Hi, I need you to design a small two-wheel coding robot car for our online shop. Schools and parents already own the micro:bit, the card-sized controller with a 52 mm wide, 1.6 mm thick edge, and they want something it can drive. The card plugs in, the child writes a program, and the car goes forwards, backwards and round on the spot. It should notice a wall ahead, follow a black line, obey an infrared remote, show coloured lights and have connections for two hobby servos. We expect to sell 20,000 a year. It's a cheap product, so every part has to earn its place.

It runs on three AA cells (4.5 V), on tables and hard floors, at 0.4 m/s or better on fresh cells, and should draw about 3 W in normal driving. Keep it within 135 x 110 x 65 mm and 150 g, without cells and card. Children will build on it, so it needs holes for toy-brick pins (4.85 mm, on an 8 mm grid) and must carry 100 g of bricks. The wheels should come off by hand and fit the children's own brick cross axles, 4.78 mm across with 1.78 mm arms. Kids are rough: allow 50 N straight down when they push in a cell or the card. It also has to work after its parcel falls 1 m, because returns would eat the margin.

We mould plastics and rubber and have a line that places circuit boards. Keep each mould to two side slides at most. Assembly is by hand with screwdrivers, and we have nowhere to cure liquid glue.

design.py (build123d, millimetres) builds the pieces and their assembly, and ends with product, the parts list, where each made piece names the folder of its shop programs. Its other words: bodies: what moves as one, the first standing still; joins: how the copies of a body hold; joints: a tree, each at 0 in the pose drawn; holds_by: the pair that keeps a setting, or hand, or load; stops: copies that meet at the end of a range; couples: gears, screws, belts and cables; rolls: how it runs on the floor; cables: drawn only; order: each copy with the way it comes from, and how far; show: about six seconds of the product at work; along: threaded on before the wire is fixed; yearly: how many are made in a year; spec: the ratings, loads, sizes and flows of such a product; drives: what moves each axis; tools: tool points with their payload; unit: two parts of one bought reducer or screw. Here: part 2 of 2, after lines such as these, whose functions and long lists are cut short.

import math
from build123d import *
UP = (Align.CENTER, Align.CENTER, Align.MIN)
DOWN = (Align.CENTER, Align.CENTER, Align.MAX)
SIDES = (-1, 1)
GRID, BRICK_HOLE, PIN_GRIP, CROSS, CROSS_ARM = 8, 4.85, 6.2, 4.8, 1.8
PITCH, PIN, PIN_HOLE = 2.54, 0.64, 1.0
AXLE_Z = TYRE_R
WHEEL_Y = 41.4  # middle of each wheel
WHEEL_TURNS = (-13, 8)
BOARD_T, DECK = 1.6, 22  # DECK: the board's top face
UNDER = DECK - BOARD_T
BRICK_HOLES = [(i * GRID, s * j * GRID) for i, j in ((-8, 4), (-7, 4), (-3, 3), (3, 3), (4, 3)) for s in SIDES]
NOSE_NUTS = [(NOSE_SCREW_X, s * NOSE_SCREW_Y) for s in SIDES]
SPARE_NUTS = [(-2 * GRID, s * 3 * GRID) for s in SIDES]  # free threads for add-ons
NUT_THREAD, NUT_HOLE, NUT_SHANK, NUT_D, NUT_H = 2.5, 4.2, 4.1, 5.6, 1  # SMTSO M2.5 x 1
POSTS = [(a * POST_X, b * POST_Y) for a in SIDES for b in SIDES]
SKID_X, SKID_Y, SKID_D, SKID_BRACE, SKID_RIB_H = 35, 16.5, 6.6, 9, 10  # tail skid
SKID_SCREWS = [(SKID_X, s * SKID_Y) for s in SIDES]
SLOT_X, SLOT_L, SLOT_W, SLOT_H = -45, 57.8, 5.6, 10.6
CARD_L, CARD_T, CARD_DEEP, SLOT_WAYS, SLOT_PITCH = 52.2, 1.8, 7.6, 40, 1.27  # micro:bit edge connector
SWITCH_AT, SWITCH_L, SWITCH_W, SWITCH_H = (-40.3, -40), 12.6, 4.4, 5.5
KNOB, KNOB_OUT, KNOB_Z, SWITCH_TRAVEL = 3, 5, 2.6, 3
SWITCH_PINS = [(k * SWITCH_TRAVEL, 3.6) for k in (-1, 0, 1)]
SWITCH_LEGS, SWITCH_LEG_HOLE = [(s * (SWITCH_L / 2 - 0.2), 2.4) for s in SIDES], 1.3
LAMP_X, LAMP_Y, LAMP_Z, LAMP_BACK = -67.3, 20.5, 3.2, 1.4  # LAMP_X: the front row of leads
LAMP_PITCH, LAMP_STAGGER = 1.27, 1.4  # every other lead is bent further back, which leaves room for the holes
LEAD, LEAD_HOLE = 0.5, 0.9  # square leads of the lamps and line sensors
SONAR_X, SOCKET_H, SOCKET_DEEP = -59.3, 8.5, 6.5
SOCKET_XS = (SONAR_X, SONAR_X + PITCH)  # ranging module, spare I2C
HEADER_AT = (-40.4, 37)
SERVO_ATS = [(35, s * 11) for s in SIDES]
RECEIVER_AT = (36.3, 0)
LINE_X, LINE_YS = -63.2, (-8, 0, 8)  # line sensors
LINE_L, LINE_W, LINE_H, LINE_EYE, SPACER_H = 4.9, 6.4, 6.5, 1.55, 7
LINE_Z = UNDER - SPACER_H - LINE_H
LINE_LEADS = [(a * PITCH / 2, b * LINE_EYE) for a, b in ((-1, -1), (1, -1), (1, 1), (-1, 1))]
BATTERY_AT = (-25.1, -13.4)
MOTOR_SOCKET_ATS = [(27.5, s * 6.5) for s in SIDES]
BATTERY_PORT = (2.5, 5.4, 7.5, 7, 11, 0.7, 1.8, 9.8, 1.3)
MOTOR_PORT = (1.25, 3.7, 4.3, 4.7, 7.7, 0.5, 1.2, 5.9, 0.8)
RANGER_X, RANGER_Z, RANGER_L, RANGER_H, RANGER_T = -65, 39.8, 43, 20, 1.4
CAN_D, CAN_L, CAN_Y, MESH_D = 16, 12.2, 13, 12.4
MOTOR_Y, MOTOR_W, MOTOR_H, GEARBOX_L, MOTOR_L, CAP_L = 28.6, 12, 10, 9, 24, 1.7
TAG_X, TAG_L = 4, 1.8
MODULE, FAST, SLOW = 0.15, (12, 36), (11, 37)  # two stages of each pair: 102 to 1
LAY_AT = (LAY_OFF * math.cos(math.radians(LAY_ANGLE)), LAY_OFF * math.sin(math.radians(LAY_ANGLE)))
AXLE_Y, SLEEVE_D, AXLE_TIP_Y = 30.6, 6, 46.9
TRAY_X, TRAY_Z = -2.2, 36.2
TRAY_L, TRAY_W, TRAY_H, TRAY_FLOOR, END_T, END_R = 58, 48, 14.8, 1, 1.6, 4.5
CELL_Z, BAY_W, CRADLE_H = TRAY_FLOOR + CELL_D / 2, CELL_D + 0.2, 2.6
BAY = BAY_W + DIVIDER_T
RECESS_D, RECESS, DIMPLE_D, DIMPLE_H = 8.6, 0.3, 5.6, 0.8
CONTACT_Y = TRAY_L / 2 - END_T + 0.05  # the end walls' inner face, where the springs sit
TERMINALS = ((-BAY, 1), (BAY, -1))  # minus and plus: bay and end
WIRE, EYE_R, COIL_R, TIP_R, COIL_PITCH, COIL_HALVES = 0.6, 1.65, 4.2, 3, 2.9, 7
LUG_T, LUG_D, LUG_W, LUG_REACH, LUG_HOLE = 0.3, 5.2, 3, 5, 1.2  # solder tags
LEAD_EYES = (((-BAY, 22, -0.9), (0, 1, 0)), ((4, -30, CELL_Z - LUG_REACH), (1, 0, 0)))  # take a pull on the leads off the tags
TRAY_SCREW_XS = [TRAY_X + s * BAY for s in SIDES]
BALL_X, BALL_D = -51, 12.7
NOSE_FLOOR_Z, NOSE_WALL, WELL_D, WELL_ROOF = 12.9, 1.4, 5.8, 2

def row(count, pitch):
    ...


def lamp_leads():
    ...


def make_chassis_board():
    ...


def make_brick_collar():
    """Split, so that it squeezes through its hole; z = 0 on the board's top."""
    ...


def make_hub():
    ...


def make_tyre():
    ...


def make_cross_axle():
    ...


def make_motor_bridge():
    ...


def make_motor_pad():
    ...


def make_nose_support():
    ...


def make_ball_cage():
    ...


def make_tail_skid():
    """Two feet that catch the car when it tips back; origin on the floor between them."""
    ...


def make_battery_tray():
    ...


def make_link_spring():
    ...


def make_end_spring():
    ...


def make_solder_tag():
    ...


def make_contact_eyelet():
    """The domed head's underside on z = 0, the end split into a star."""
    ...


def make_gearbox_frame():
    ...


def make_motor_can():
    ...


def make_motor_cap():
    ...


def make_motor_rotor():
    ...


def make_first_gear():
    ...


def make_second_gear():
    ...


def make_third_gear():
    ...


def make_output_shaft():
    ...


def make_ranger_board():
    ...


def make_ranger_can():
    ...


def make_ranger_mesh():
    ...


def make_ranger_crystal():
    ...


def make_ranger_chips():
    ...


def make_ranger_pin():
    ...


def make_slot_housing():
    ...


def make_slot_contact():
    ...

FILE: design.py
def make_switch_frame():
    with BuildPart() as frame:
        Box(SWITCH_L, SWITCH_W, SWITCH_H, align=UP)
        fillet(frame.edges().group_by(Axis.Y)[0].group_by(Axis.Z)[-1], 0.5)
        with Locations((0, 0.4, 0.4)):
            Box(SWITCH_L - 0.8, SWITCH_W, SWITCH_H - 0.8, align=UP, mode=Mode.SUBTRACT)
        with Locations((0, -SWITCH_W / 2, KNOB_Z)):
            Box(KNOB + SWITCH_TRAVEL, 2, KNOB + 0.2, mode=Mode.SUBTRACT)
        with Locations(*[(x, SWITCH_W / 2 + 0.8) for x, _ in SWITCH_LEGS]):  # side plates run on as legs
            Box(0.4, 1.6, SWITCH_H, align=UP)
        with Locations(*SWITCH_LEGS):
            Box(0.4, 1.1, 2.8, align=DOWN)
        with Locations(*[(s * 2.7, SWITCH_W / 2 + 0.5, SWITCH_H) for s in SIDES]):  # tabs over the base
            Box(2.2, 1, 0.4, align=DOWN)
    return frame.part


def make_switch_base():
    with BuildPart() as base:
        with Locations((0, SWITCH_W / 2 + 0.25, 0.4)):
            Box(SWITCH_L - 0.8, 1.3, SWITCH_H - 0.8, align=UP)
        with Locations(*[(x, SWITCH_W / 2 + 0.45, SWITCH_H) for x in (-4.9, 0, 4.9)]):
            Box(2, 0.9, 0.4, align=DOWN)
        for x, y in SWITCH_PINS:
            with Locations((x, y, KNOB_Z)):
                Box(0.8, 0.4, KNOB_Z + 2.8, align=DOWN)
            with Locations((x, y - 0.4, KNOB_Z)):
                Box(0.8, 1, 0.4, align=DOWN)
    return base.part


def make_switch_slider():
    with BuildPart() as slider:
        with Locations((0, 0.45 - SWITCH_W / 2, KNOB_Z)):
            Box(KNOB, KNOB_OUT + 0.45, KNOB, align=(Align.CENTER, Align.MAX, Align.CENTER))
            chamfer(slider.edges().group_by(Axis.Y)[0], 0.3)
        with Locations((0, 0.45 - SWITCH_W / 2, SWITCH_H / 2)):
            Box(SWITCH_L - SWITCH_TRAVEL - 0.9, SWITCH_W - 0.9, SWITCH_H - 0.9, align=(Align.CENTER, Align.MIN, Align.CENTER))
    return slider.part


def make_port_socket(port):
    pitch, deep, wide, high, wings, wall, floor, _, _ = port
    with BuildPart() as socket:
        Box(deep, wide, high, align=UP)
        Box(deep - 0.4, wings, 0.6 * high, align=UP)
        with Locations((0, 0, floor)):
            Box(deep - 2 * wall, wide - 2 * wall, high, align=UP, mode=Mode.SUBTRACT)
        with BuildSketch(Plane.YZ.offset(-deep / 2)):  # keyway
            with Locations((0, high / 2)):
                RectangleRounded(0.55 * wide, high, wall, align=(Align.CENTER, Align.MIN))
        extrude(amount=1.5 * wall, both=True, mode=Mode.SUBTRACT)
        with Locations((-0.18 * deep, 0, 0.6 * high)):  # slits in the side walls
            Box(wall, wide, high, align=UP, mode=Mode.SUBTRACT)
        with Locations(*[(-0.1 * deep, s * wings / 2) for s in SIDES]):
            Box(0.3 * deep, 2 * wall, high, align=UP, mode=Mode.SUBTRACT)
        for piece, places in zip((make_port_contact(port), make_port_tab(port)), port_places(port)):
            add([place * piece for place in places], mode=Mode.SUBTRACT)
    return socket.part


def port_places(port):
    """Where a socket's two contacts and its two hold-down tabs stand."""
    pitch, deep, _, _, wings = port[:5]
    return [Pos(Y=s * pitch / 2) for s in SIDES], [Location((-0.1 * deep, s * wings / 2), (0, 0, 90 - 90 * s)) for s in SIDES]


def make_port_contact(port):
    pitch, deep, _, high = port[:4]
    with BuildPart() as contact:
        Box(pitch / 4, pitch / 4, 0.8 * high, align=UP)
        Box(deep / 2 + 1.2, pitch / 4, 0.25, align=(Align.MIN, Align.CENTER, Align.MIN))
    return contact.part


def make_port_tab(port):
    _, deep, _, high, _, wall = port[:6]
    with BuildPart() as tab:
        with Locations((0, 0.15 - wall)):
            Box(0.3 * deep, 0.3, 0.55 * high, align=UP)
        with Locations((0, 0.1)):
            Box(0.3 * deep, 2 * wall, 0.25, align=UP)
    return tab.part


def make_port_plug(port):
    pitch, deep, wide, high, _, wall, floor, mated, wire = port
    with BuildPart() as plug:
        with Locations((0, 0, floor)):
            Box(deep - 2 * wall + 0.02, wide - 2 * wall - 0.1, mated - floor, align=UP)
        with Locations((wall / 2, 0, mated)):  # flange to pull on
            Box(deep - wall, wide, wall, align=DOWN)
        with Locations(*[(wall - deep / 2, s * 0.18 * wide, mated) for s in SIDES]):  # keys
            Box(1.8 * wall, 0.1 * wide, mated - high / 2 - 0.3, align=DOWN)
        with Locations(*[(0, s * pitch / 2, mated) for s in SIDES]):
            Box(0.5 * deep, wire + 0.15, mated - 0.8 * high, align=DOWN, mode=Mode.SUBTRACT)
            Box(pitch / 4, pitch / 4, mated, align=DOWN, mode=Mode.SUBTRACT)
    return plug.part


def make_lamp():
    with BuildPart() as lamp:
        with Locations(Plane((-LAMP_BACK, 0, LAMP_Z), z_dir=(-1, 0, 0))):
            Cylinder(2.5, 8.6, align=UP)
            fillet(lamp.edges().group_by(Axis.X)[0], 2.3)
            Cylinder(2.9, 1, align=UP)
    return lamp.part


def make_lamp_lead(back):
    """Bent down so far behind the front row."""
    with BuildPart() as lamp_lead:
        with Locations((-LAMP_BACK, 0, LAMP_Z)):
            Box(LAMP_BACK + back + LEAD / 2, LEAD, LEAD, align=(Align.MIN, Align.CENTER, Align.CENTER))
        with Locations((back, 0, LAMP_Z)):
            Box(LEAD, LEAD, LAMP_Z + 2.6, align=DOWN)
        fillet(lamp_lead.edges().filter_by(Axis.Y).group_by(Axis.Z)[-1].sort_by(Axis.X)[-1], 0.7)
    return lamp_lead.part


def make_sensor_socket():
    with BuildPart() as socket:
        Box(2.5, 4 * PITCH, SOCKET_H, align=UP)
        with GridLocations(0, PITCH, 1, 4):
            Box(PIN + 0.4, PIN + 0.4, SOCKET_H - 1, align=UP, mode=Mode.SUBTRACT)
            Box(PIN + 0.1, PIN + 0.1, SOCKET_H, align=UP, mode=Mode.SUBTRACT)
            with Locations((0, 0, SOCKET_H)):
                Cone(0.3, 0.85, 0.6, align=DOWN, mode=Mode.SUBTRACT)
    return socket.part


def make_socket_contact():
    with BuildPart() as contact:
        Box(PIN + 0.4, PIN + 0.4, SOCKET_H - 1, align=UP)
        Box(PIN, PIN, 3, align=DOWN)
        with Locations((0, 0, SOCKET_H)):
            Box(PIN - 0.02, PIN - 0.02, SOCKET_DEEP, align=DOWN, mode=Mode.SUBTRACT)  # grips the pin
    return contact.part


def make_header_pin():
    with BuildPart() as pin:
        with Locations((0, 0, -3)):
            Box(PIN, PIN, 3 + PITCH + 6, align=UP)
    return pin.part


def make_header_bar(count):
    with BuildPart() as bar:
        with BuildSketch():
            Rectangle(count * PITCH, PITCH)
            with GridLocations(PITCH, PITCH, count - 1, 2):
                Rectangle(0.6, 0.6, rotation=45, mode=Mode.SUBTRACT)
            with GridLocations(PITCH, 0, count, 1):
                Rectangle(PIN, PIN, mode=Mode.SUBTRACT)
        extrude(amount=PITCH)
    return bar.part


def make_remote_receiver():
    with BuildPart() as receiver:
        Box(3.6, 6, 7, align=UP)
        with Locations((1.6, 0, 4.4)):
            Sphere(2, rotation=(0, 90, 0))  # lens
        with GridLocations(0, PITCH, 1, 3):
            Box(PIN, PIN, 3, align=DOWN)
    return receiver.part


def make_line_sensor():
    """Its face on z = 0; the leads run up through its spacer and the board."""
    with BuildPart() as sensor:
        Box(LINE_L, LINE_W, LINE_H, align=UP)
        with Locations(*[(x, y, LINE_H) for x, y in LINE_LEADS]):
            Box(LEAD, LEAD, SPACER_H + BOARD_T + 0.6, align=UP)
        with GridLocations(0, 2 * LINE_EYE, 1, 2):  # emitter and receiver
            Cylinder(1.3, 1.5, align=UP, mode=Mode.SUBTRACT)
            with Locations((0, 0, 1.5)):
                Sphere(1.2)
    return sensor.part


def make_sensor_spacer():
    with BuildPart() as spacer:
        with BuildSketch():
            RectangleRounded(LINE_L, LINE_W - 1, 1)
            with Locations(*LINE_LEADS):
                Circle(LEAD_HOLE / 2, mode=Mode.SUBTRACT)
        extrude(amount=SPACER_H)
    return spacer.part


def make_solder_nut():
    with BuildPart() as nut:
        Cylinder(NUT_D / 2, NUT_H, align=UP)
        chamfer(nut.edges().group_by(Axis.Z)[-1], 0.2)
        Cylinder(NUT_SHANK / 2, BOARD_T - 0.1, align=DOWN)
        Cylinder(NUT_THREAD / 2, 2 * BOARD_T, mode=Mode.SUBTRACT)
    return nut.part


# Bought: fasteners and ball

def make_screw(d, length, head_d, head_h, point, sunk=False):
    """A cross-recessed screw, pan head or countersunk."""
    top = 0 if sunk else head_h
    with BuildPart() as screw:
        with BuildSketch(Plane.XZ):
            head = [(d / 2, -head_h), (head_d / 2, 0)] if sunk else [(d / 2, 0), (head_d / 2, 0), (head_d / 2, 0.45 * head_h), (0.3 * head_d, head_h)]
            Polygon((0, -length), (max(d / 2 - point, 0.15), -length), (d / 2, point - length), *head, (0, top), align=None)
        revolve(axis=Axis.Z)
        with BuildSketch(Plane.XY.offset(top)):
            Rectangle(0.55 * head_d, 0.14 * head_d)
            Rectangle(0.14 * head_d, 0.55 * head_d)
        extrude(amount=-0.6 * head_h, mode=Mode.SUBTRACT)
    return screw.part


def make_ball():
    with BuildPart() as ball:
        Sphere(BALL_D / 2)
    return ball.part


def both_sides(y, ratio=0.0, x=0.0, z=AXLE_Z):
    """The left and the right place of a drive part that turns ratio times as far as its wheel, its z pointing outward."""
    return [Rot(Z=half) * Location((x, -y, z), (90, 0, ratio * turn)) for half, turn in zip((0, 180), WHEEL_TURNS)]


def on_deck(x, y):
    return Location((x, y, DECK))


def on_end(bay, end, off=0.0):
    """On an end wall of the tray, z pointing into the bay."""
    return Location((TRAY_X + bay, end * (CONTACT_Y - off), TRAY_Z + CELL_Z), (90 * end, 0, 0))


STAGES = (-SLOW[1] / SLOW[0], -SLOW[1] / SLOW[0], -FAST[1] / FAST[0], -FAST[1] / FAST[0])  # from the wheel to the rotor
RATIOS = [math.prod(STAGES[:k + 1]) for k in range(4)]

if __name__ == "__main__":
    hub, tyre, axle, pad, brick_collar = make_hub(), make_tyre(), make_cross_axle(), make_motor_pad(), make_brick_collar()
    gearbox, can, cap, rotor, shaft = make_gearbox_frame(), make_motor_can(), make_motor_cap(), make_motor_rotor(), make_output_shaft()
    first_gear, second_gear, third_gear = make_first_gear(), make_second_gear(), make_third_gear()
    link_spring, eyelet, tag = make_link_spring(), make_contact_eyelet(), make_solder_tag()
    ranger_can, ranger_mesh, nut, line_sensor = make_ranger_can(), make_ranger_mesh(), make_solder_nut(), make_line_sensor()
    lamp, lamp_lead, lamp_long_lead = make_lamp(), make_lamp_lead(0), make_lamp_lead(LAMP_STAGGER)
    socket, socket_contact, spacer = make_sensor_socket(), make_socket_contact(), make_sensor_spacer()
    servo_bar, servo_pin, expansion_pin = make_header_bar(3), make_header_pin(), make_header_pin()
    slot_contact, ranger_pin = make_slot_contact(), make_ranger_pin()
    battery_contact, battery_tab = make_port_contact(BATTERY_PORT), make_port_tab(BATTERY_PORT)
    motor_socket, motor_plug = make_port_socket(MOTOR_PORT), make_port_plug(MOTOR_PORT)
    motor_contact, motor_tab = make_port_contact(MOTOR_PORT), make_port_tab(MOTOR_PORT)
    nose_screw, bridge_screw, tray_screw = make_screw(NUT_THREAD, 6, 5, 2.1, 0.3), make_screw(2.2, 9.5, 4.2, 1.8, 1.7), make_screw(2, 8, 4, 1, 2.4, sunk=True)
    ranger = Location((RANGER_X, 0, RANGER_Z))
    ranger_eyes = [ranger * Location((0, s * CAN_Y, 0), (0, -90, 0)) for s in SIDES]
    lay = dict(x=LAY_AT[0], z=AXLE_Z + LAY_AT[1])
    assembly = Compound(children=[
        Location((0, 0, UNDER)) * make_chassis_board(),  # Chassis board-1
        *[on_deck(*at) * brick_collar for at in BRICK_HOLES],  # Brick collar
        *[place * hub for place in both_sides(WHEEL_Y, 1)],  # Hub
        *[place * tyre for place in both_sides(WHEEL_Y, 1)],  # Tyre
        *[place * axle for place in both_sides(AXLE_Y, 1)],  # Cross axle
        *[place * gearbox for place in both_sides(MOTOR_Y)],  # Gearbox frame
        *[place * can for place in both_sides(MOTOR_Y)],  # Motor can
        *[place * cap for place in both_sides(MOTOR_Y)],  # Motor cap
        *[place * shaft for place in both_sides(MOTOR_Y, 1)],  # Output shaft
        *[place * third_gear for place in both_sides(MOTOR_Y, RATIOS[0], **lay)],  # Third gear
        *[place * second_gear for place in both_sides(MOTOR_Y, RATIOS[1])],  # Second gear
        *[place * first_gear for place in both_sides(MOTOR_Y, RATIOS[2], **lay)],  # First gear
        *[place * rotor for place in both_sides(MOTOR_Y, RATIOS[3])],  # Motor rotor
        *[on_deck(0, s * (MOTOR_Y - MOTOR_L / 2)) * pad for s in SIDES],  # Motor pad
        on_deck(0, 0) * make_motor_bridge(),  # Motor bridge-1
        *[Location((x, y, UNDER), (180, 0, 0)) * bridge_screw for x, y in POSTS],  # Bridge screw
        Location((TRAY_X, 0, TRAY_Z)) * make_battery_tray(),  # Battery tray-1
        *[Location((x, 0, TRAY_Z + TRAY_FLOOR - 0.1)) * tray_screw for x in TRAY_SCREW_XS],  # Tray screw
        on_end(BAY, 1) * link_spring,  # Link spring-1
        on_end(0, -1) * link_spring,  # Link spring-2
        on_end(-BAY, 1) * make_end_spring(),  # End spring-1
        *[on_end(k * BAY, end, WIRE) * eyelet for end in SIDES for k in (-1, 0, 1)],  # Contact eyelet
        *[Location((TRAY_X + bay, end * (TRAY_L / 2 - RECESS) + (end < 0) * LUG_T, TRAY_Z + CELL_Z), (90, 0, 0)) * tag for bay, end in TERMINALS],  # Solder tag
        Location((BALL_X, 0, 0)) * make_nose_support(),  # Nose support-1
        Location((BALL_X, 0, 0)) * make_ball_cage(),  # Ball cage-1
        Location((BALL_X, 0, BALL_D / 2)) * make_ball(),  # Ball-1
        *[Location((x, y, UNDER - WELL_ROOF), (180, 0, 0)) * nose_screw for x, y in NOSE_NUTS],  # Nose screw
        Location((SKID_X, 0, 0)) * make_tail_skid(),  # Tail skid-1
        *[on_deck(*at) * bridge_screw for at in SKID_SCREWS],  # Skid screw
        *[on_deck(*at) * nut for at in NOSE_NUTS + SPARE_NUTS],  # Solder nut
        on_deck(SLOT_X, 0) * make_slot_housing(),  # Slot housing-1
        *[on_deck(SLOT_X, y) * Rot(Z=half) * slot_contact for half in (0, 180) for y in row(SLOT_WAYS, SLOT_PITCH)],  # Slot contact
        on_deck(*SWITCH_AT) * make_switch_frame(),  # Switch frame-1
        on_deck(*SWITCH_AT) * make_switch_base(),  # Switch base-1
        on_deck(SWITCH_AT[0] + SWITCH_TRAVEL / 2, SWITCH_AT[1]) * make_switch_slider(),  # Switch slider-1
        on_deck(*BATTERY_AT) * make_port_socket(BATTERY_PORT),  # Battery socket-1
        *[on_deck(*BATTERY_AT) * place * battery_contact for place in port_places(BATTERY_PORT)[0]],  # Battery socket contact
        *[on_deck(*BATTERY_AT) * place * battery_tab for place in port_places(BATTERY_PORT)[1]],  # Battery socket tab
        on_deck(*BATTERY_AT) * make_port_plug(BATTERY_PORT),  # Battery plug-1
        *[on_deck(*at) * motor_socket for at in MOTOR_SOCKET_ATS],  # Motor socket
        *[on_deck(*at) * place * motor_contact for at in MOTOR_SOCKET_ATS for place in port_places(MOTOR_PORT)[0]],  # Motor socket contact
        *[on_deck(*at) * place * motor_tab for at in MOTOR_SOCKET_ATS for place in port_places(MOTOR_PORT)[1]],  # Motor socket tab
        *[on_deck(*at) * motor_plug for at in MOTOR_SOCKET_ATS],  # Motor plug
        *[on_deck(LAMP_X, s * LAMP_Y) * lamp for s in SIDES],  # Lamp
        *[on_deck(LAMP_X, s * LAMP_Y + y) * lamp_lead for s in SIDES for _, y in lamp_leads()[::2]],  # Lamp lead
        *[on_deck(LAMP_X, s * LAMP_Y + y) * lamp_long_lead for s in SIDES for _, y in lamp_leads()[1::2]],  # Lamp long lead
        *[on_deck(x, 0) * socket for x in SOCKET_XS],  # Sensor socket
        *[on_deck(x, y) * socket_contact for x in SOCKET_XS for y in row(4, PITCH)],  # Socket contact
        on_deck(*HEADER_AT) * make_header_bar(4),  # Expansion header-1
        *[on_deck(*HEADER_AT) * Pos(X=x) * expansion_pin for x in row(4, PITCH)],  # Expansion pin
        *[on_deck(*at) * servo_bar for at in SERVO_ATS],  # Servo header
        *[on_deck(*at) * Pos(X=x) * servo_pin for at in SERVO_ATS for x in row(3, PITCH)],  # Servo pin
        on_deck(*RECEIVER_AT) * make_remote_receiver(),  # Remote receiver-1
        *[Location((LINE_X, y, LINE_Z)) * line_sensor for y in LINE_YS],  # Line sensor
        *[Location((LINE_X, y, UNDER - SPACER_H)) * spacer for y in LINE_YS],  # Sensor spacer
        ranger * make_ranger_board(),  # Ranger board-1
        *[place * ranger_can for place in ranger_eyes],  # Ranger can
        *[place * ranger_mesh for place in ranger_eyes],  # Ranger mesh
        ranger * Location((0, 0, RANGER_H / 2 - 2.3)) * make_ranger_crystal(),  # Ranger crystal-1
        ranger * make_ranger_chips(),  # Ranger chips-1
        *[ranger * Pos(Y=y) * ranger_pin for y in row(4, PITCH)],  # Ranger pin
    ])


def copies(name, count=2, unit=1):
    """The names of a piece's copies; where several units have count each, those of one unit."""
    return [f"{name}-{(unit - 1) * count + k + 1}" for k in range(count)]


def bought(name, material, finish, grams, **more):
    return {"bought": name, "material": material, "finish": finish, "grams": grams, **more}


def lead(colour, d, points, start, end):
    ways = [start, *[[q - p for p, q in zip(a, b)] for a, b in zip(points, points[2:-1])], end, end]
    return {"d": d, "finish": f"{colour} pvc", "through": [["frame", list(p), list(way)] for p, way in zip(points, ways)]}


def battery_lead(colour, s, run):
    """From a solder tag, along its slack under the tray, down into the plug."""
    x, y = BATTERY_AT[0], BATTERY_AT[1] + s * BATTERY_PORT[0] / 2
    points = [*run, (x, y, DECK + BATTERY_PORT[7] - 0.6), (x, y, DECK + 0.8 * BATTERY_PORT[3])]
    return lead(colour, BATTERY_PORT[8], points, [q - p for p, q in zip(*points[:2])], (0, 0, -1))


def motor_lead(colour, side, tag):
    """From a motor's tag, out of the bridge's rear window, down into the plug."""
    (x, y), tip = MOTOR_SOCKET_ATS[side > 0], MOTOR_Y - MOTOR_L - TAG_L
    y, lane, mouth = y + side * tag * MOTOR_PORT[0] / 2, side * (2.4 if tag > 0 else 1.2), DECK + MOTOR_PORT[7]
    points = [(tag * TAG_X, side * (tip - 0.4), AXLE_Z), (9, lane, AXLE_Z), (17, (lane + y) / 2 + side, AXLE_Z + 0.8), (x - 4, y, mouth + 3.4), (x, y, mouth - 0.4), (x, y, DECK + 0.8 * MOTOR_PORT[3])]
    return lead(colour, MOTOR_PORT[8], points, (1, -0.3 * side * (tag < 0), 0), (0, 0, -1))


TAG_Y, TAG_Z = TRAY_L / 2 + 0.4, TRAY_Z + CELL_Z - LUG_REACH
BLACK_EYE, RED_EYE = [(TRAY_X + x, y, TRAY_Z + z) for (x, y, z), _ in LEAD_EYES]
RED_RUN = [(TRAY_X + BAY, -TAG_Y, TAG_Z), (8, RED_EYE[1], TAG_Z), RED_EYE, (-6, RED_EYE[1], TAG_Z), (-12.5, -30.3, 36), (-13.9, -27.1, 31.7), (-15, -21.4, 27.8), (-15, -14.3, 25.8),
           (-15.5, -7, 25.5), (-20.5, 0, 24.3), (-22.3, 8, 24), (-23.4, 15.4, 24.1), (-20, 21.3, 26.7), (-15.3, 20.9, 30.3), (-13.7, 16.5, 32.5), (-16.5, 12.2, 31.6),
           (-22.5, 11.4, 27.2), (-24.8, 8.1, 24.8), (-25.5, 3.3, 25.6), (-25, -2.4, 29.8), (-25, -8.4, 33.5)]
BLACK_RUN = [(BLACK_EYE[0], TAG_Y, TAG_Z), (BLACK_EYE[0], 29.7, 36), (BLACK_EYE[0], 26, 35.3), BLACK_EYE, (BLACK_EYE[0], 18, 35.3), (-22.4, 7, 35), (-22.3, -7, 35.2), (-21.7, -21, 35.3),
             (-17.6, -24.9, 33.4), (-13.6, -22.5, 30), (-13.6, -14.2, 27.6), (-14, -7, 27.2), (-18.5, 0.5, 25.2), (-20.6, 8, 24.6), (-20.4, 13.5, 24.6), (-17.2, 17.6, 25.4),
             (-14.6, 18.6, 27.6), (-16.2, 18.3, 30.6), (-19.4, 16.2, 30.6), (-24.4, 13.6, 26.3), (-27.1, 7.8, 24.2), (-26, 1.5, 24.4), (-23.5, -3.8, 29.8), (-23.6, -10.8, 34)]

GEARMOTOR = "micro metal gear motor N20 with 102:1 spur gearbox, 6 V, 220 rpm, 1 A stalled"
HOLDER = "battery holder 3 x AA, 58 x 48 x 15, leads, 4.5 V"
RANGER = "ultrasonic ranging module HC-SR04 type, 3 to 5.5 V, 2 mA"
SLOT = "micro:bit edge connector, 2 x 40 ways, 1.27 mm, upright, surface mount"
SWITCH = "slide switch SPDT 12.6 x 4.4, right angle, 3 mm travel, 2 A"
XH, PICO = "XH 2.5 mm 2-way upright surface-mount header, 3 A", "1.25 mm 2-way upright surface-mount header, 1 A"
LAMP = "addressable RGB LED 5 mm, diffused, APA-106, 60 mA"
SOCKET = "female header, 4 ways at 2.54 mm, yellow, 8.5 high"
HEADER_4, HEADER_3 = "male header, 4 ways at 2.54 mm, upright", "male header, 3 ways at 2.54 mm, upright, for a servo lead"
MOTOR_PARTS = ("Gearbox frame", "Motor can", "Motor cap", "Output shaft", "Third gear", "Second gear", "First gear", "Motor rotor")
RANGER_PARTS = ["Ranger board-1", *copies("Ranger can"), *copies("Ranger mesh"), "Ranger crystal-1", "Ranger chips-1", *copies("Ranger pin", 4)]
HOLDER_PARTS = ["Battery tray-1", *copies("Link spring"), "End spring-1", *copies("Contact eyelet", 6), *copies("Solder tag")]
DRIVES = (("left", 1, -1), ("right", 2, 1))  # name, copy, side
TRAIN = (("wheel", "Output shaft", 0), ("third gear", "Third gear", 1), ("second gear", "Second gear", 0), ("first gear", "First gear", 1), ("rotor", "Motor rotor", 0))
ABOVE, BELOW = [0, 0, 1], [0, 0, -1]
SOLDERED = {"Slot contact": 2 * SLOT_WAYS, "Switch frame": 1, "Battery socket contact": 2, "Battery socket tab": 2, "Motor socket contact": 4, "Motor socket tab": 4,
            "Lamp lead": 4, "Lamp long lead": 4, "Socket contact": 8, "Expansion pin": 4, "Servo pin": 6, "Remote receiver": 1, "Line sensor": 3, "Solder nut": 4}

product = {
    "name": "Two-wheel coding robot car",
    "yearly": 20000,
    "pieces": {
        "Chassis board": {"folder": "chassis_board", "material": "FR4", "finish": "#1f8a55 plastic"},
        "Brick collar": {"folder": "brick_collar", "material": "acetal (POM)", "finish": "#1b1b1f plastic"},
        "Hub": {"folder": "hub", "material": "ABS", "finish": "#b4b2ba plastic"},
        "Tyre": {"folder": "tyre", "material": "rubber NR", "finish": "#2e2d32 rubber"},
        "Cross axle": {"folder": "cross_axle", "material": "acetal (POM)", "finish": "#aaa7b0 plastic"},
        "Motor bridge": {"folder": "motor_bridge", "material": "ABS", "finish": "#d6d4d0 plastic"},
        "Motor pad": {"folder": "motor_pad", "material": "foam", "finish": "black foam"},
        "Nose support": {"folder": "nose_support", "material": "ABS", "finish": "#1b1b1f plastic"},
        "Ball cage": {"folder": "ball_cage", "material": "acetal (POM)", "finish": "#1b1b1f plastic"},
        "Tail skid": {"folder": "tail_skid", "material": "ABS", "finish": "#1b1b1f plastic"},
        "Ball": {"bought": "BALL 12.7"},
        "Nose screw": {"bought": "ISO7045 M2.5x6"},  # bought with a thread-locking patch
        "Bridge screw": {"bought": "TAPPING 2.2x9.5"},
        "Skid screw": {"bought": "TAPPING 2.2x9.5"},
        "Tray screw": {"bought": "WOOD 2x8"},  # a countersunk thread-forming screw for plastics
        "Battery tray": bought(HOLDER, "PP", "#1b1b1f plastic", 7.5),
        "Link spring": bought(HOLDER, "spring steel", "nickel", 0.28, flexible=True),
        "End spring": bought(HOLDER, "spring steel", "nickel", 0.25, flexible=True),
        "Contact eyelet": bought(HOLDER, "brass", "nickel", 0.15),
        "Solder tag": bought(HOLDER, "brass", "tin", 0.07),
        "Solder nut": bought("surface-mount nut M2.5, tinned steel", "steel", "tin", 0.24, threads=[{"male": False, "d": NUT_THREAD, "pitch": 0.45, "from": [0, 0, NUT_H], "to": [0, 0, 0.1 - BOARD_T]}]),
        "Gearbox frame": bought(GEARMOTOR, "brass", "brass", 2.7),
        "Motor can": bought(GEARMOTOR, "steel", "zinc steel", 3.2),
        "Motor cap": bought(GEARMOTOR, "PA6", "black plastic", 0.3),
        "Motor rotor": bought(GEARMOTOR, "steel", "copper", 2.1),
        "First gear": bought(GEARMOTOR, "steel", "steel", 0.2),
        "Second gear": bought(GEARMOTOR, "steel", "steel", 0.3),
        "Third gear": bought(GEARMOTOR, "steel", "steel", 0.2),
        "Output shaft": bought(GEARMOTOR, "steel", "steel", 0.9),
        "Ranger board": bought(RANGER, "FR4", "#2f6fbd paint", 2.4),
        "Ranger can": bought(RANGER, "aluminium", "aluminium", 2.1),
        "Ranger mesh": bought(RANGER, "PET", "#26262a plastic", 0.05),
        "Ranger crystal": bought(RANGER, "steel", "nickel", 0.5),
        "Ranger chips": bought(RANGER, "epoxy", "black plastic", 0.6),
        "Ranger pin": bought(RANGER, "brass", "tin", 0.05),
        "Slot housing": bought(SLOT, "PA6-GF30", "#ecc72c plastic", 3),
        "Slot contact": bought(SLOT, "phosphor bronze", "tin", 0.015),
        "Switch frame": bought(SWITCH, "steel", "nickel", 0.7),
        "Switch base": bought(SWITCH, "phenolic laminate", "#c8905c plastic", 0.2),
        "Switch slider": bought(SWITCH, "acetal (POM)", "#232326 plastic", 0.2),
        "Battery socket": bought(XH, "PA6", "#ece7d6 plastic", 0.3),
        "Battery socket contact": bought(XH, "brass", "tin", 0.025),
        "Battery socket tab": bought(XH, "brass", "tin", 0.02),
        "Battery plug": bought("XH 2.5 mm 2-way crimp plug, 3 A", "PA6", "#eeeef2 plastic", 0.25),
        "Motor socket": bought(PICO, "PA6", "#ece7d6 plastic", 0.1),
        "Motor socket contact": bought(PICO, "brass", "tin", 0.005),
        "Motor socket tab": bought(PICO, "brass", "tin", 0.009),
        "Motor plug": bought("1.25 mm 2-way crimp plug, 1 A", "PA6", "#eeeef2 plastic", 0.06),
        "Lamp": bought(LAMP, "epoxy", "#e6eae8 plastic", 0.25),
        "Lamp lead": bought(LAMP, "brass", "tin", 0.015),
        "Lamp long lead": bought(LAMP, "brass", "tin", 0.018),
        "Sensor socket": bought(SOCKET, "PBT-GF30", "#ecc72c plastic", 0.3),
        "Socket contact": bought(SOCKET, "phosphor bronze", "tin", 0.06),
        "Expansion header": bought(HEADER_4, "PBT-GF30", "black plastic", 0.1),
        "Expansion pin": bought(HEADER_4, "brass", "tin", 0.04),
        "Servo header": bought(HEADER_3, "PBT-GF30", "black plastic", 0.07),
        "Servo pin": bought(HEADER_3, "brass", "tin", 0.04),
        "Remote receiver": bought("infrared receiver TSOP34838, 38 kHz, 3.3 V", "epoxy, tinned leads", "black plastic", 0.4),
        "Line sensor": bought("reflective infrared sensor ITR20001/T, 20 mA, leaded", "epoxy, tinned leads", "black plastic", 0.35),
        "Sensor spacer": bought("LED spacer for 4 leads, nylon, 7 high", "PA6", "black plastic", 0.17),
    },
    "bodies": {
        "frame": ["Chassis board-1"],
        **{f"{name} wheel": [f"{piece}-{k}" for piece in ("Hub", "Tyre", "Cross axle", "Output shaft")] for name, k, _ in DRIVES},
        **{f"{name} {part}": [f"{piece}-{k}"] for name, k, _ in DRIVES for part, piece, _ in TRAIN[1:]},
        "ball": ["Ball-1"],
        "slider": ["Switch slider-1"],
    },
    "joins": [
        *[[copy, "Chassis board-1", "solder"] for piece, count in SOLDERED.items() for copy in copies(piece, count)],
        *[[f"Cross axle-{k}", f"Output shaft-{k}", "press"] for k in (1, 2)],
        *[[f"Hub-{k}", f"Cross axle-{k}", "snap"] for k in (1, 2)],
        *[[f"Motor can-{k}", "Motor bridge-1", "snap"] for k in (1, 2)],
        *[[f"Tyre-{k}", f"Hub-{k}", "press"] for k in (1, 2)],  # stretched over the flanges into keyed grooves
        *[[copy, "Chassis board-1", "glue"] for copy in copies("Motor pad")],  # self-adhesive
        # The plugs and the ranging module are plugged in and come out by hand
        ["Battery plug-1", "Battery socket-1", "press"],
        *[[f"Motor plug-{k}", f"Motor socket-{k}", "press"] for k in (1, 2)],
        *[[pin, contact, "press"] for pin, contact in zip(copies("Ranger pin", 4), copies("Socket contact", 4))],
        ["Ball cage-1", "Nose support-1", "snap"],
        *[[copy, "Chassis board-1", "snap"] for copy in copies("Brick collar", len(BRICK_HOLES))],
    ],
    "joints": [
        *[{"name": f"{name} {part}", "type": "hinge", "on": "frame", "moves": f"{name} {part}", "axis": [0, -1, 0],
           "at": [-s * lay * LAY_AT[0], s * MOTOR_Y, AXLE_Z + lay * LAY_AT[1]]} for name, _, s in DRIVES for part, _, lay in TRAIN],
        {"name": "nose ball", "type": "ball", "on": "frame", "moves": "ball", "at": [BALL_X, 0, BALL_D / 2], "axis": [0, 1, 0]},
        {"name": "power", "type": "slide", "on": "frame", "moves": "slider", "at": [*SWITCH_AT, DECK + KNOB_Z], "axis": [-1, 0, 0], "range": [0, SWITCH_TRAVEL],
         "holds_by": ["Switch slider-1", "Switch frame-1"]},  # by the switch's own detent
    ],
    "stops": [{"joint": "power", "at": at, "between": ["Switch slider-1", "Switch frame-1"]} for at in (0, SWITCH_TRAVEL)],
    "couples": [{"follows": f"{name} {b[0]}", "drive": f"{name} {a[0]}", "ratio": ratio, "between": [f"{b[1]}-{k}", f"{a[1]}-{k}"], "unit": True}
                for name, k, _ in DRIVES for a, b, ratio in zip(TRAIN, TRAIN[1:], STAGES)],
    # At 4.5 V, behind 1.6 ohm of bridge, shunt and fuse, each motor gives 160 rpm free (0.46 m/s) and 0.058 N m stalled, at 0.59 A.
    "drives": [{"joint": f"{name} wheel", "by": [f"Motor can-{k}", f"Motor rotor-{k}"], "rated": 0.02, "peak": 0.058, "speed": 960, "brake": False} for name, k, _ in DRIVES],
    "rolls": {"along": [-1, 0, 0], "wheels": [[f"{name} wheel", f"Tyre-{k}"] for name, k, _ in DRIVES] + [["nose ball.turn", "Ball-1"]]},
    "tools": [{"on": "Chassis board-1", "at": [-3 * GRID, 0, DECK], "payload_kg": 0.18}],  # cells, card and 100 g of bricks
    # Rails: VBAT, 4.5 V, 2 A, from three AA cells through the battery lead, J2, fuse F1, MOSFET Q1 (it blocks reversed cells) and switch SW1;
    #        +5V, 0.4 A, from the step-up converter U1, which holds it down to 2 V on VBAT; +3V3, 0.2 A, from +5V by regulator U11;
    #        CARD, the card's 3 V, from +3V3 through Schottky diode D4, so that a card on its USB lead feeds nothing back.
    #        The switch cuts all four, and so the drives.
    # Motors: two MOSFET H-bridges (Q3 to Q14), each between a fuse from VBAT and a shunt; the left by F2, socket J3 and its lead, the right by F3, J4 and its lead.
    #         F2 and F3 hold 0.25 A, open on a stall and reset themselves. A bridge brakes by shorting its motor; there are no holding brakes or encoders.
    # Helper U2, on the card's I2C, works the bridges, lamps U4 and U5 (on +5V, through level shifter Q2) and servo headers J8 and J9 (on VBAT).
    #         It reads both motor currents and stops a wheel that is blocked for a second; it ramps the speed, 0 to full in 0.25 s and through zero
    #         on a reversal, so that the nose stays down and VBAT stays up.
    # Line sensors U8 to U10 (through comparators U6 and U7), ranging module (J5), remote receiver U3, spare I2C socket J6
    # and header J7, all on +3V3, go to the card in slot J1 by tracks.
    "cables": [
        battery_lead("red", 1, RED_RUN),
        battery_lead("black", -1, BLACK_RUN),
        *[motor_lead(colour, side, tag) for side in SIDES for colour, tag in (("red", 1), ("black", -1))],
    ],
    "order": [
        {"put": ["Chassis board-1"]},
        {"put": ["Slot housing-1", *copies("Slot contact", 2 * SLOT_WAYS)], "from": ABOVE, "travel": 15},
        {"put": ["Battery socket-1", *copies("Battery socket contact"), *copies("Battery socket tab")], "from": ABOVE, "travel": 15},
        *[{"put": [f"Motor socket-{k}", *copies("Motor socket contact", 2, k), *copies("Motor socket tab", 2, k)], "from": ABOVE, "travel": 15} for k in (1, 2)],
        {"put": copies("Solder nut", 4), "from": ABOVE, "travel": 15},
        *[step for k in (1, 2, 3) for step in (
            {"group": f"sensor {k}", "steps": [{"put": [f"Line sensor-{k}"]}, {"put": [f"Sensor spacer-{k}"], "from": ABOVE, "travel": 12}]},
            {"put": [f"@sensor {k}"], "from": BELOW, "travel": 15})],
        {"put": ["Switch frame-1", "Switch base-1", "Switch slider-1"], "from": ABOVE, "travel": 15},
        *[{"put": [f"Lamp-{k}", *copies("Lamp lead", 2, k), *copies("Lamp long lead", 2, k)], "from": ABOVE, "travel": 15} for k in (1, 2)],
        *[{"put": [f"{a}-{k}", *copies(b, ways, k)], "from": ABOVE, "travel": 15}
          for a, b, ways in (("Sensor socket", "Socket contact", 4), ("Servo header", "Servo pin", 3)) for k in (1, 2)],
        {"put": ["Expansion header-1", *copies("Expansion pin", 4)], "from": ABOVE, "travel": 15},
        {"put": ["Remote receiver-1"], "from": ABOVE, "travel": 15},
        {"put": copies("Brick collar", len(BRICK_HOLES)), "from": ABOVE, "travel": 15},
        {"put": copies("Motor pad"), "from": ABOVE, "travel": 15},
        *[{"group": f"{name} drive", "steps": [{"put": [f"{piece}-{k}" for piece in MOTOR_PARTS]}, {"put": [f"Cross axle-{k}"], "from": [0, s, 0], "travel": 12}]}
          for name, k, s in DRIVES],
        # The motors click into the upturned bridge, their leads laid in its rear window; its pegs then find the board.
        {"group": "bridge", "steps": [{"put": ["Motor bridge-1"]}, *[{"put": [f"@{name} drive"], "from": BELOW, "travel": 15} for name, _, _ in DRIVES]]},
        {"put": ["@bridge"], "from": ABOVE, "travel": 20},
        {"put": copies("Bridge screw", 4), "from": BELOW, "travel": 12},
        {"put": copies("Motor plug"), "from": ABOVE, "travel": 12},
        {"group": "nose", "steps": [{"put": ["Nose support-1"]}, {"put": ["Ball-1"], "from": BELOW, "travel": 15}, {"put": ["Ball cage-1"], "from": BELOW, "travel": 18}]},
        {"put": ["@nose"], "from": BELOW, "travel": 20},
        {"put": copies("Nose screw"), "from": BELOW, "travel": 25},
        {"put": ["Tail skid-1"], "from": BELOW, "travel": 20},
        {"put": copies("Skid screw"), "from": ABOVE, "travel": 12},
        {"put": ["Battery plug-1"], "from": ABOVE, "travel": 12},  # while the holder lies beside its seat, as its edge overhangs the socket
        {"put": HOLDER_PARTS, "from": ABOVE, "travel": 20},
        {"put": copies("Tray screw"), "from": ABOVE, "travel": 22},
        *[step for name, k, s in DRIVES for step in (
            {"group": f"{name} wheel", "steps": [{"put": [f"Hub-{k}"]}, {"put": [f"Tyre-{k}"], "from": [0, s, 0], "travel": 18}]},
            {"put": [f"@{name} wheel"], "from": [0, s, 0], "travel": 20})],
        {"put": RANGER_PARTS, "from": ABOVE, "travel": 15},
    ],
    "show": [
        {"move": {"power": SWITCH_TRAVEL}, "seconds": 0.6},
        {"light": True, "seconds": 0.4},
        {"move": {"roll": 180}, "seconds": 2},
        {"move": {"roll": 90}, "seconds": 1},
        {"move": {"roll": 140}, "seconds": 0.7},
        {"move": {"roll": 0}, "seconds": 1.5},
    ],
    "spec": {"size": [120, 97, 55], "grams": 135, "volts": 4.5, "watts": 3,
             "loads": [{"on": "Battery tray-1", "newtons": 50, "way": BELOW, "at": [TRAY_X - BAY, 0, TRAY_Z + TRAY_FLOOR]},  # a cell pressed home
                       {"on": "Slot housing-1", "newtons": 50, "way": BELOW, "at": [SLOT_X, 0, DECK + SLOT_H]}]},  # the card pushed in
}
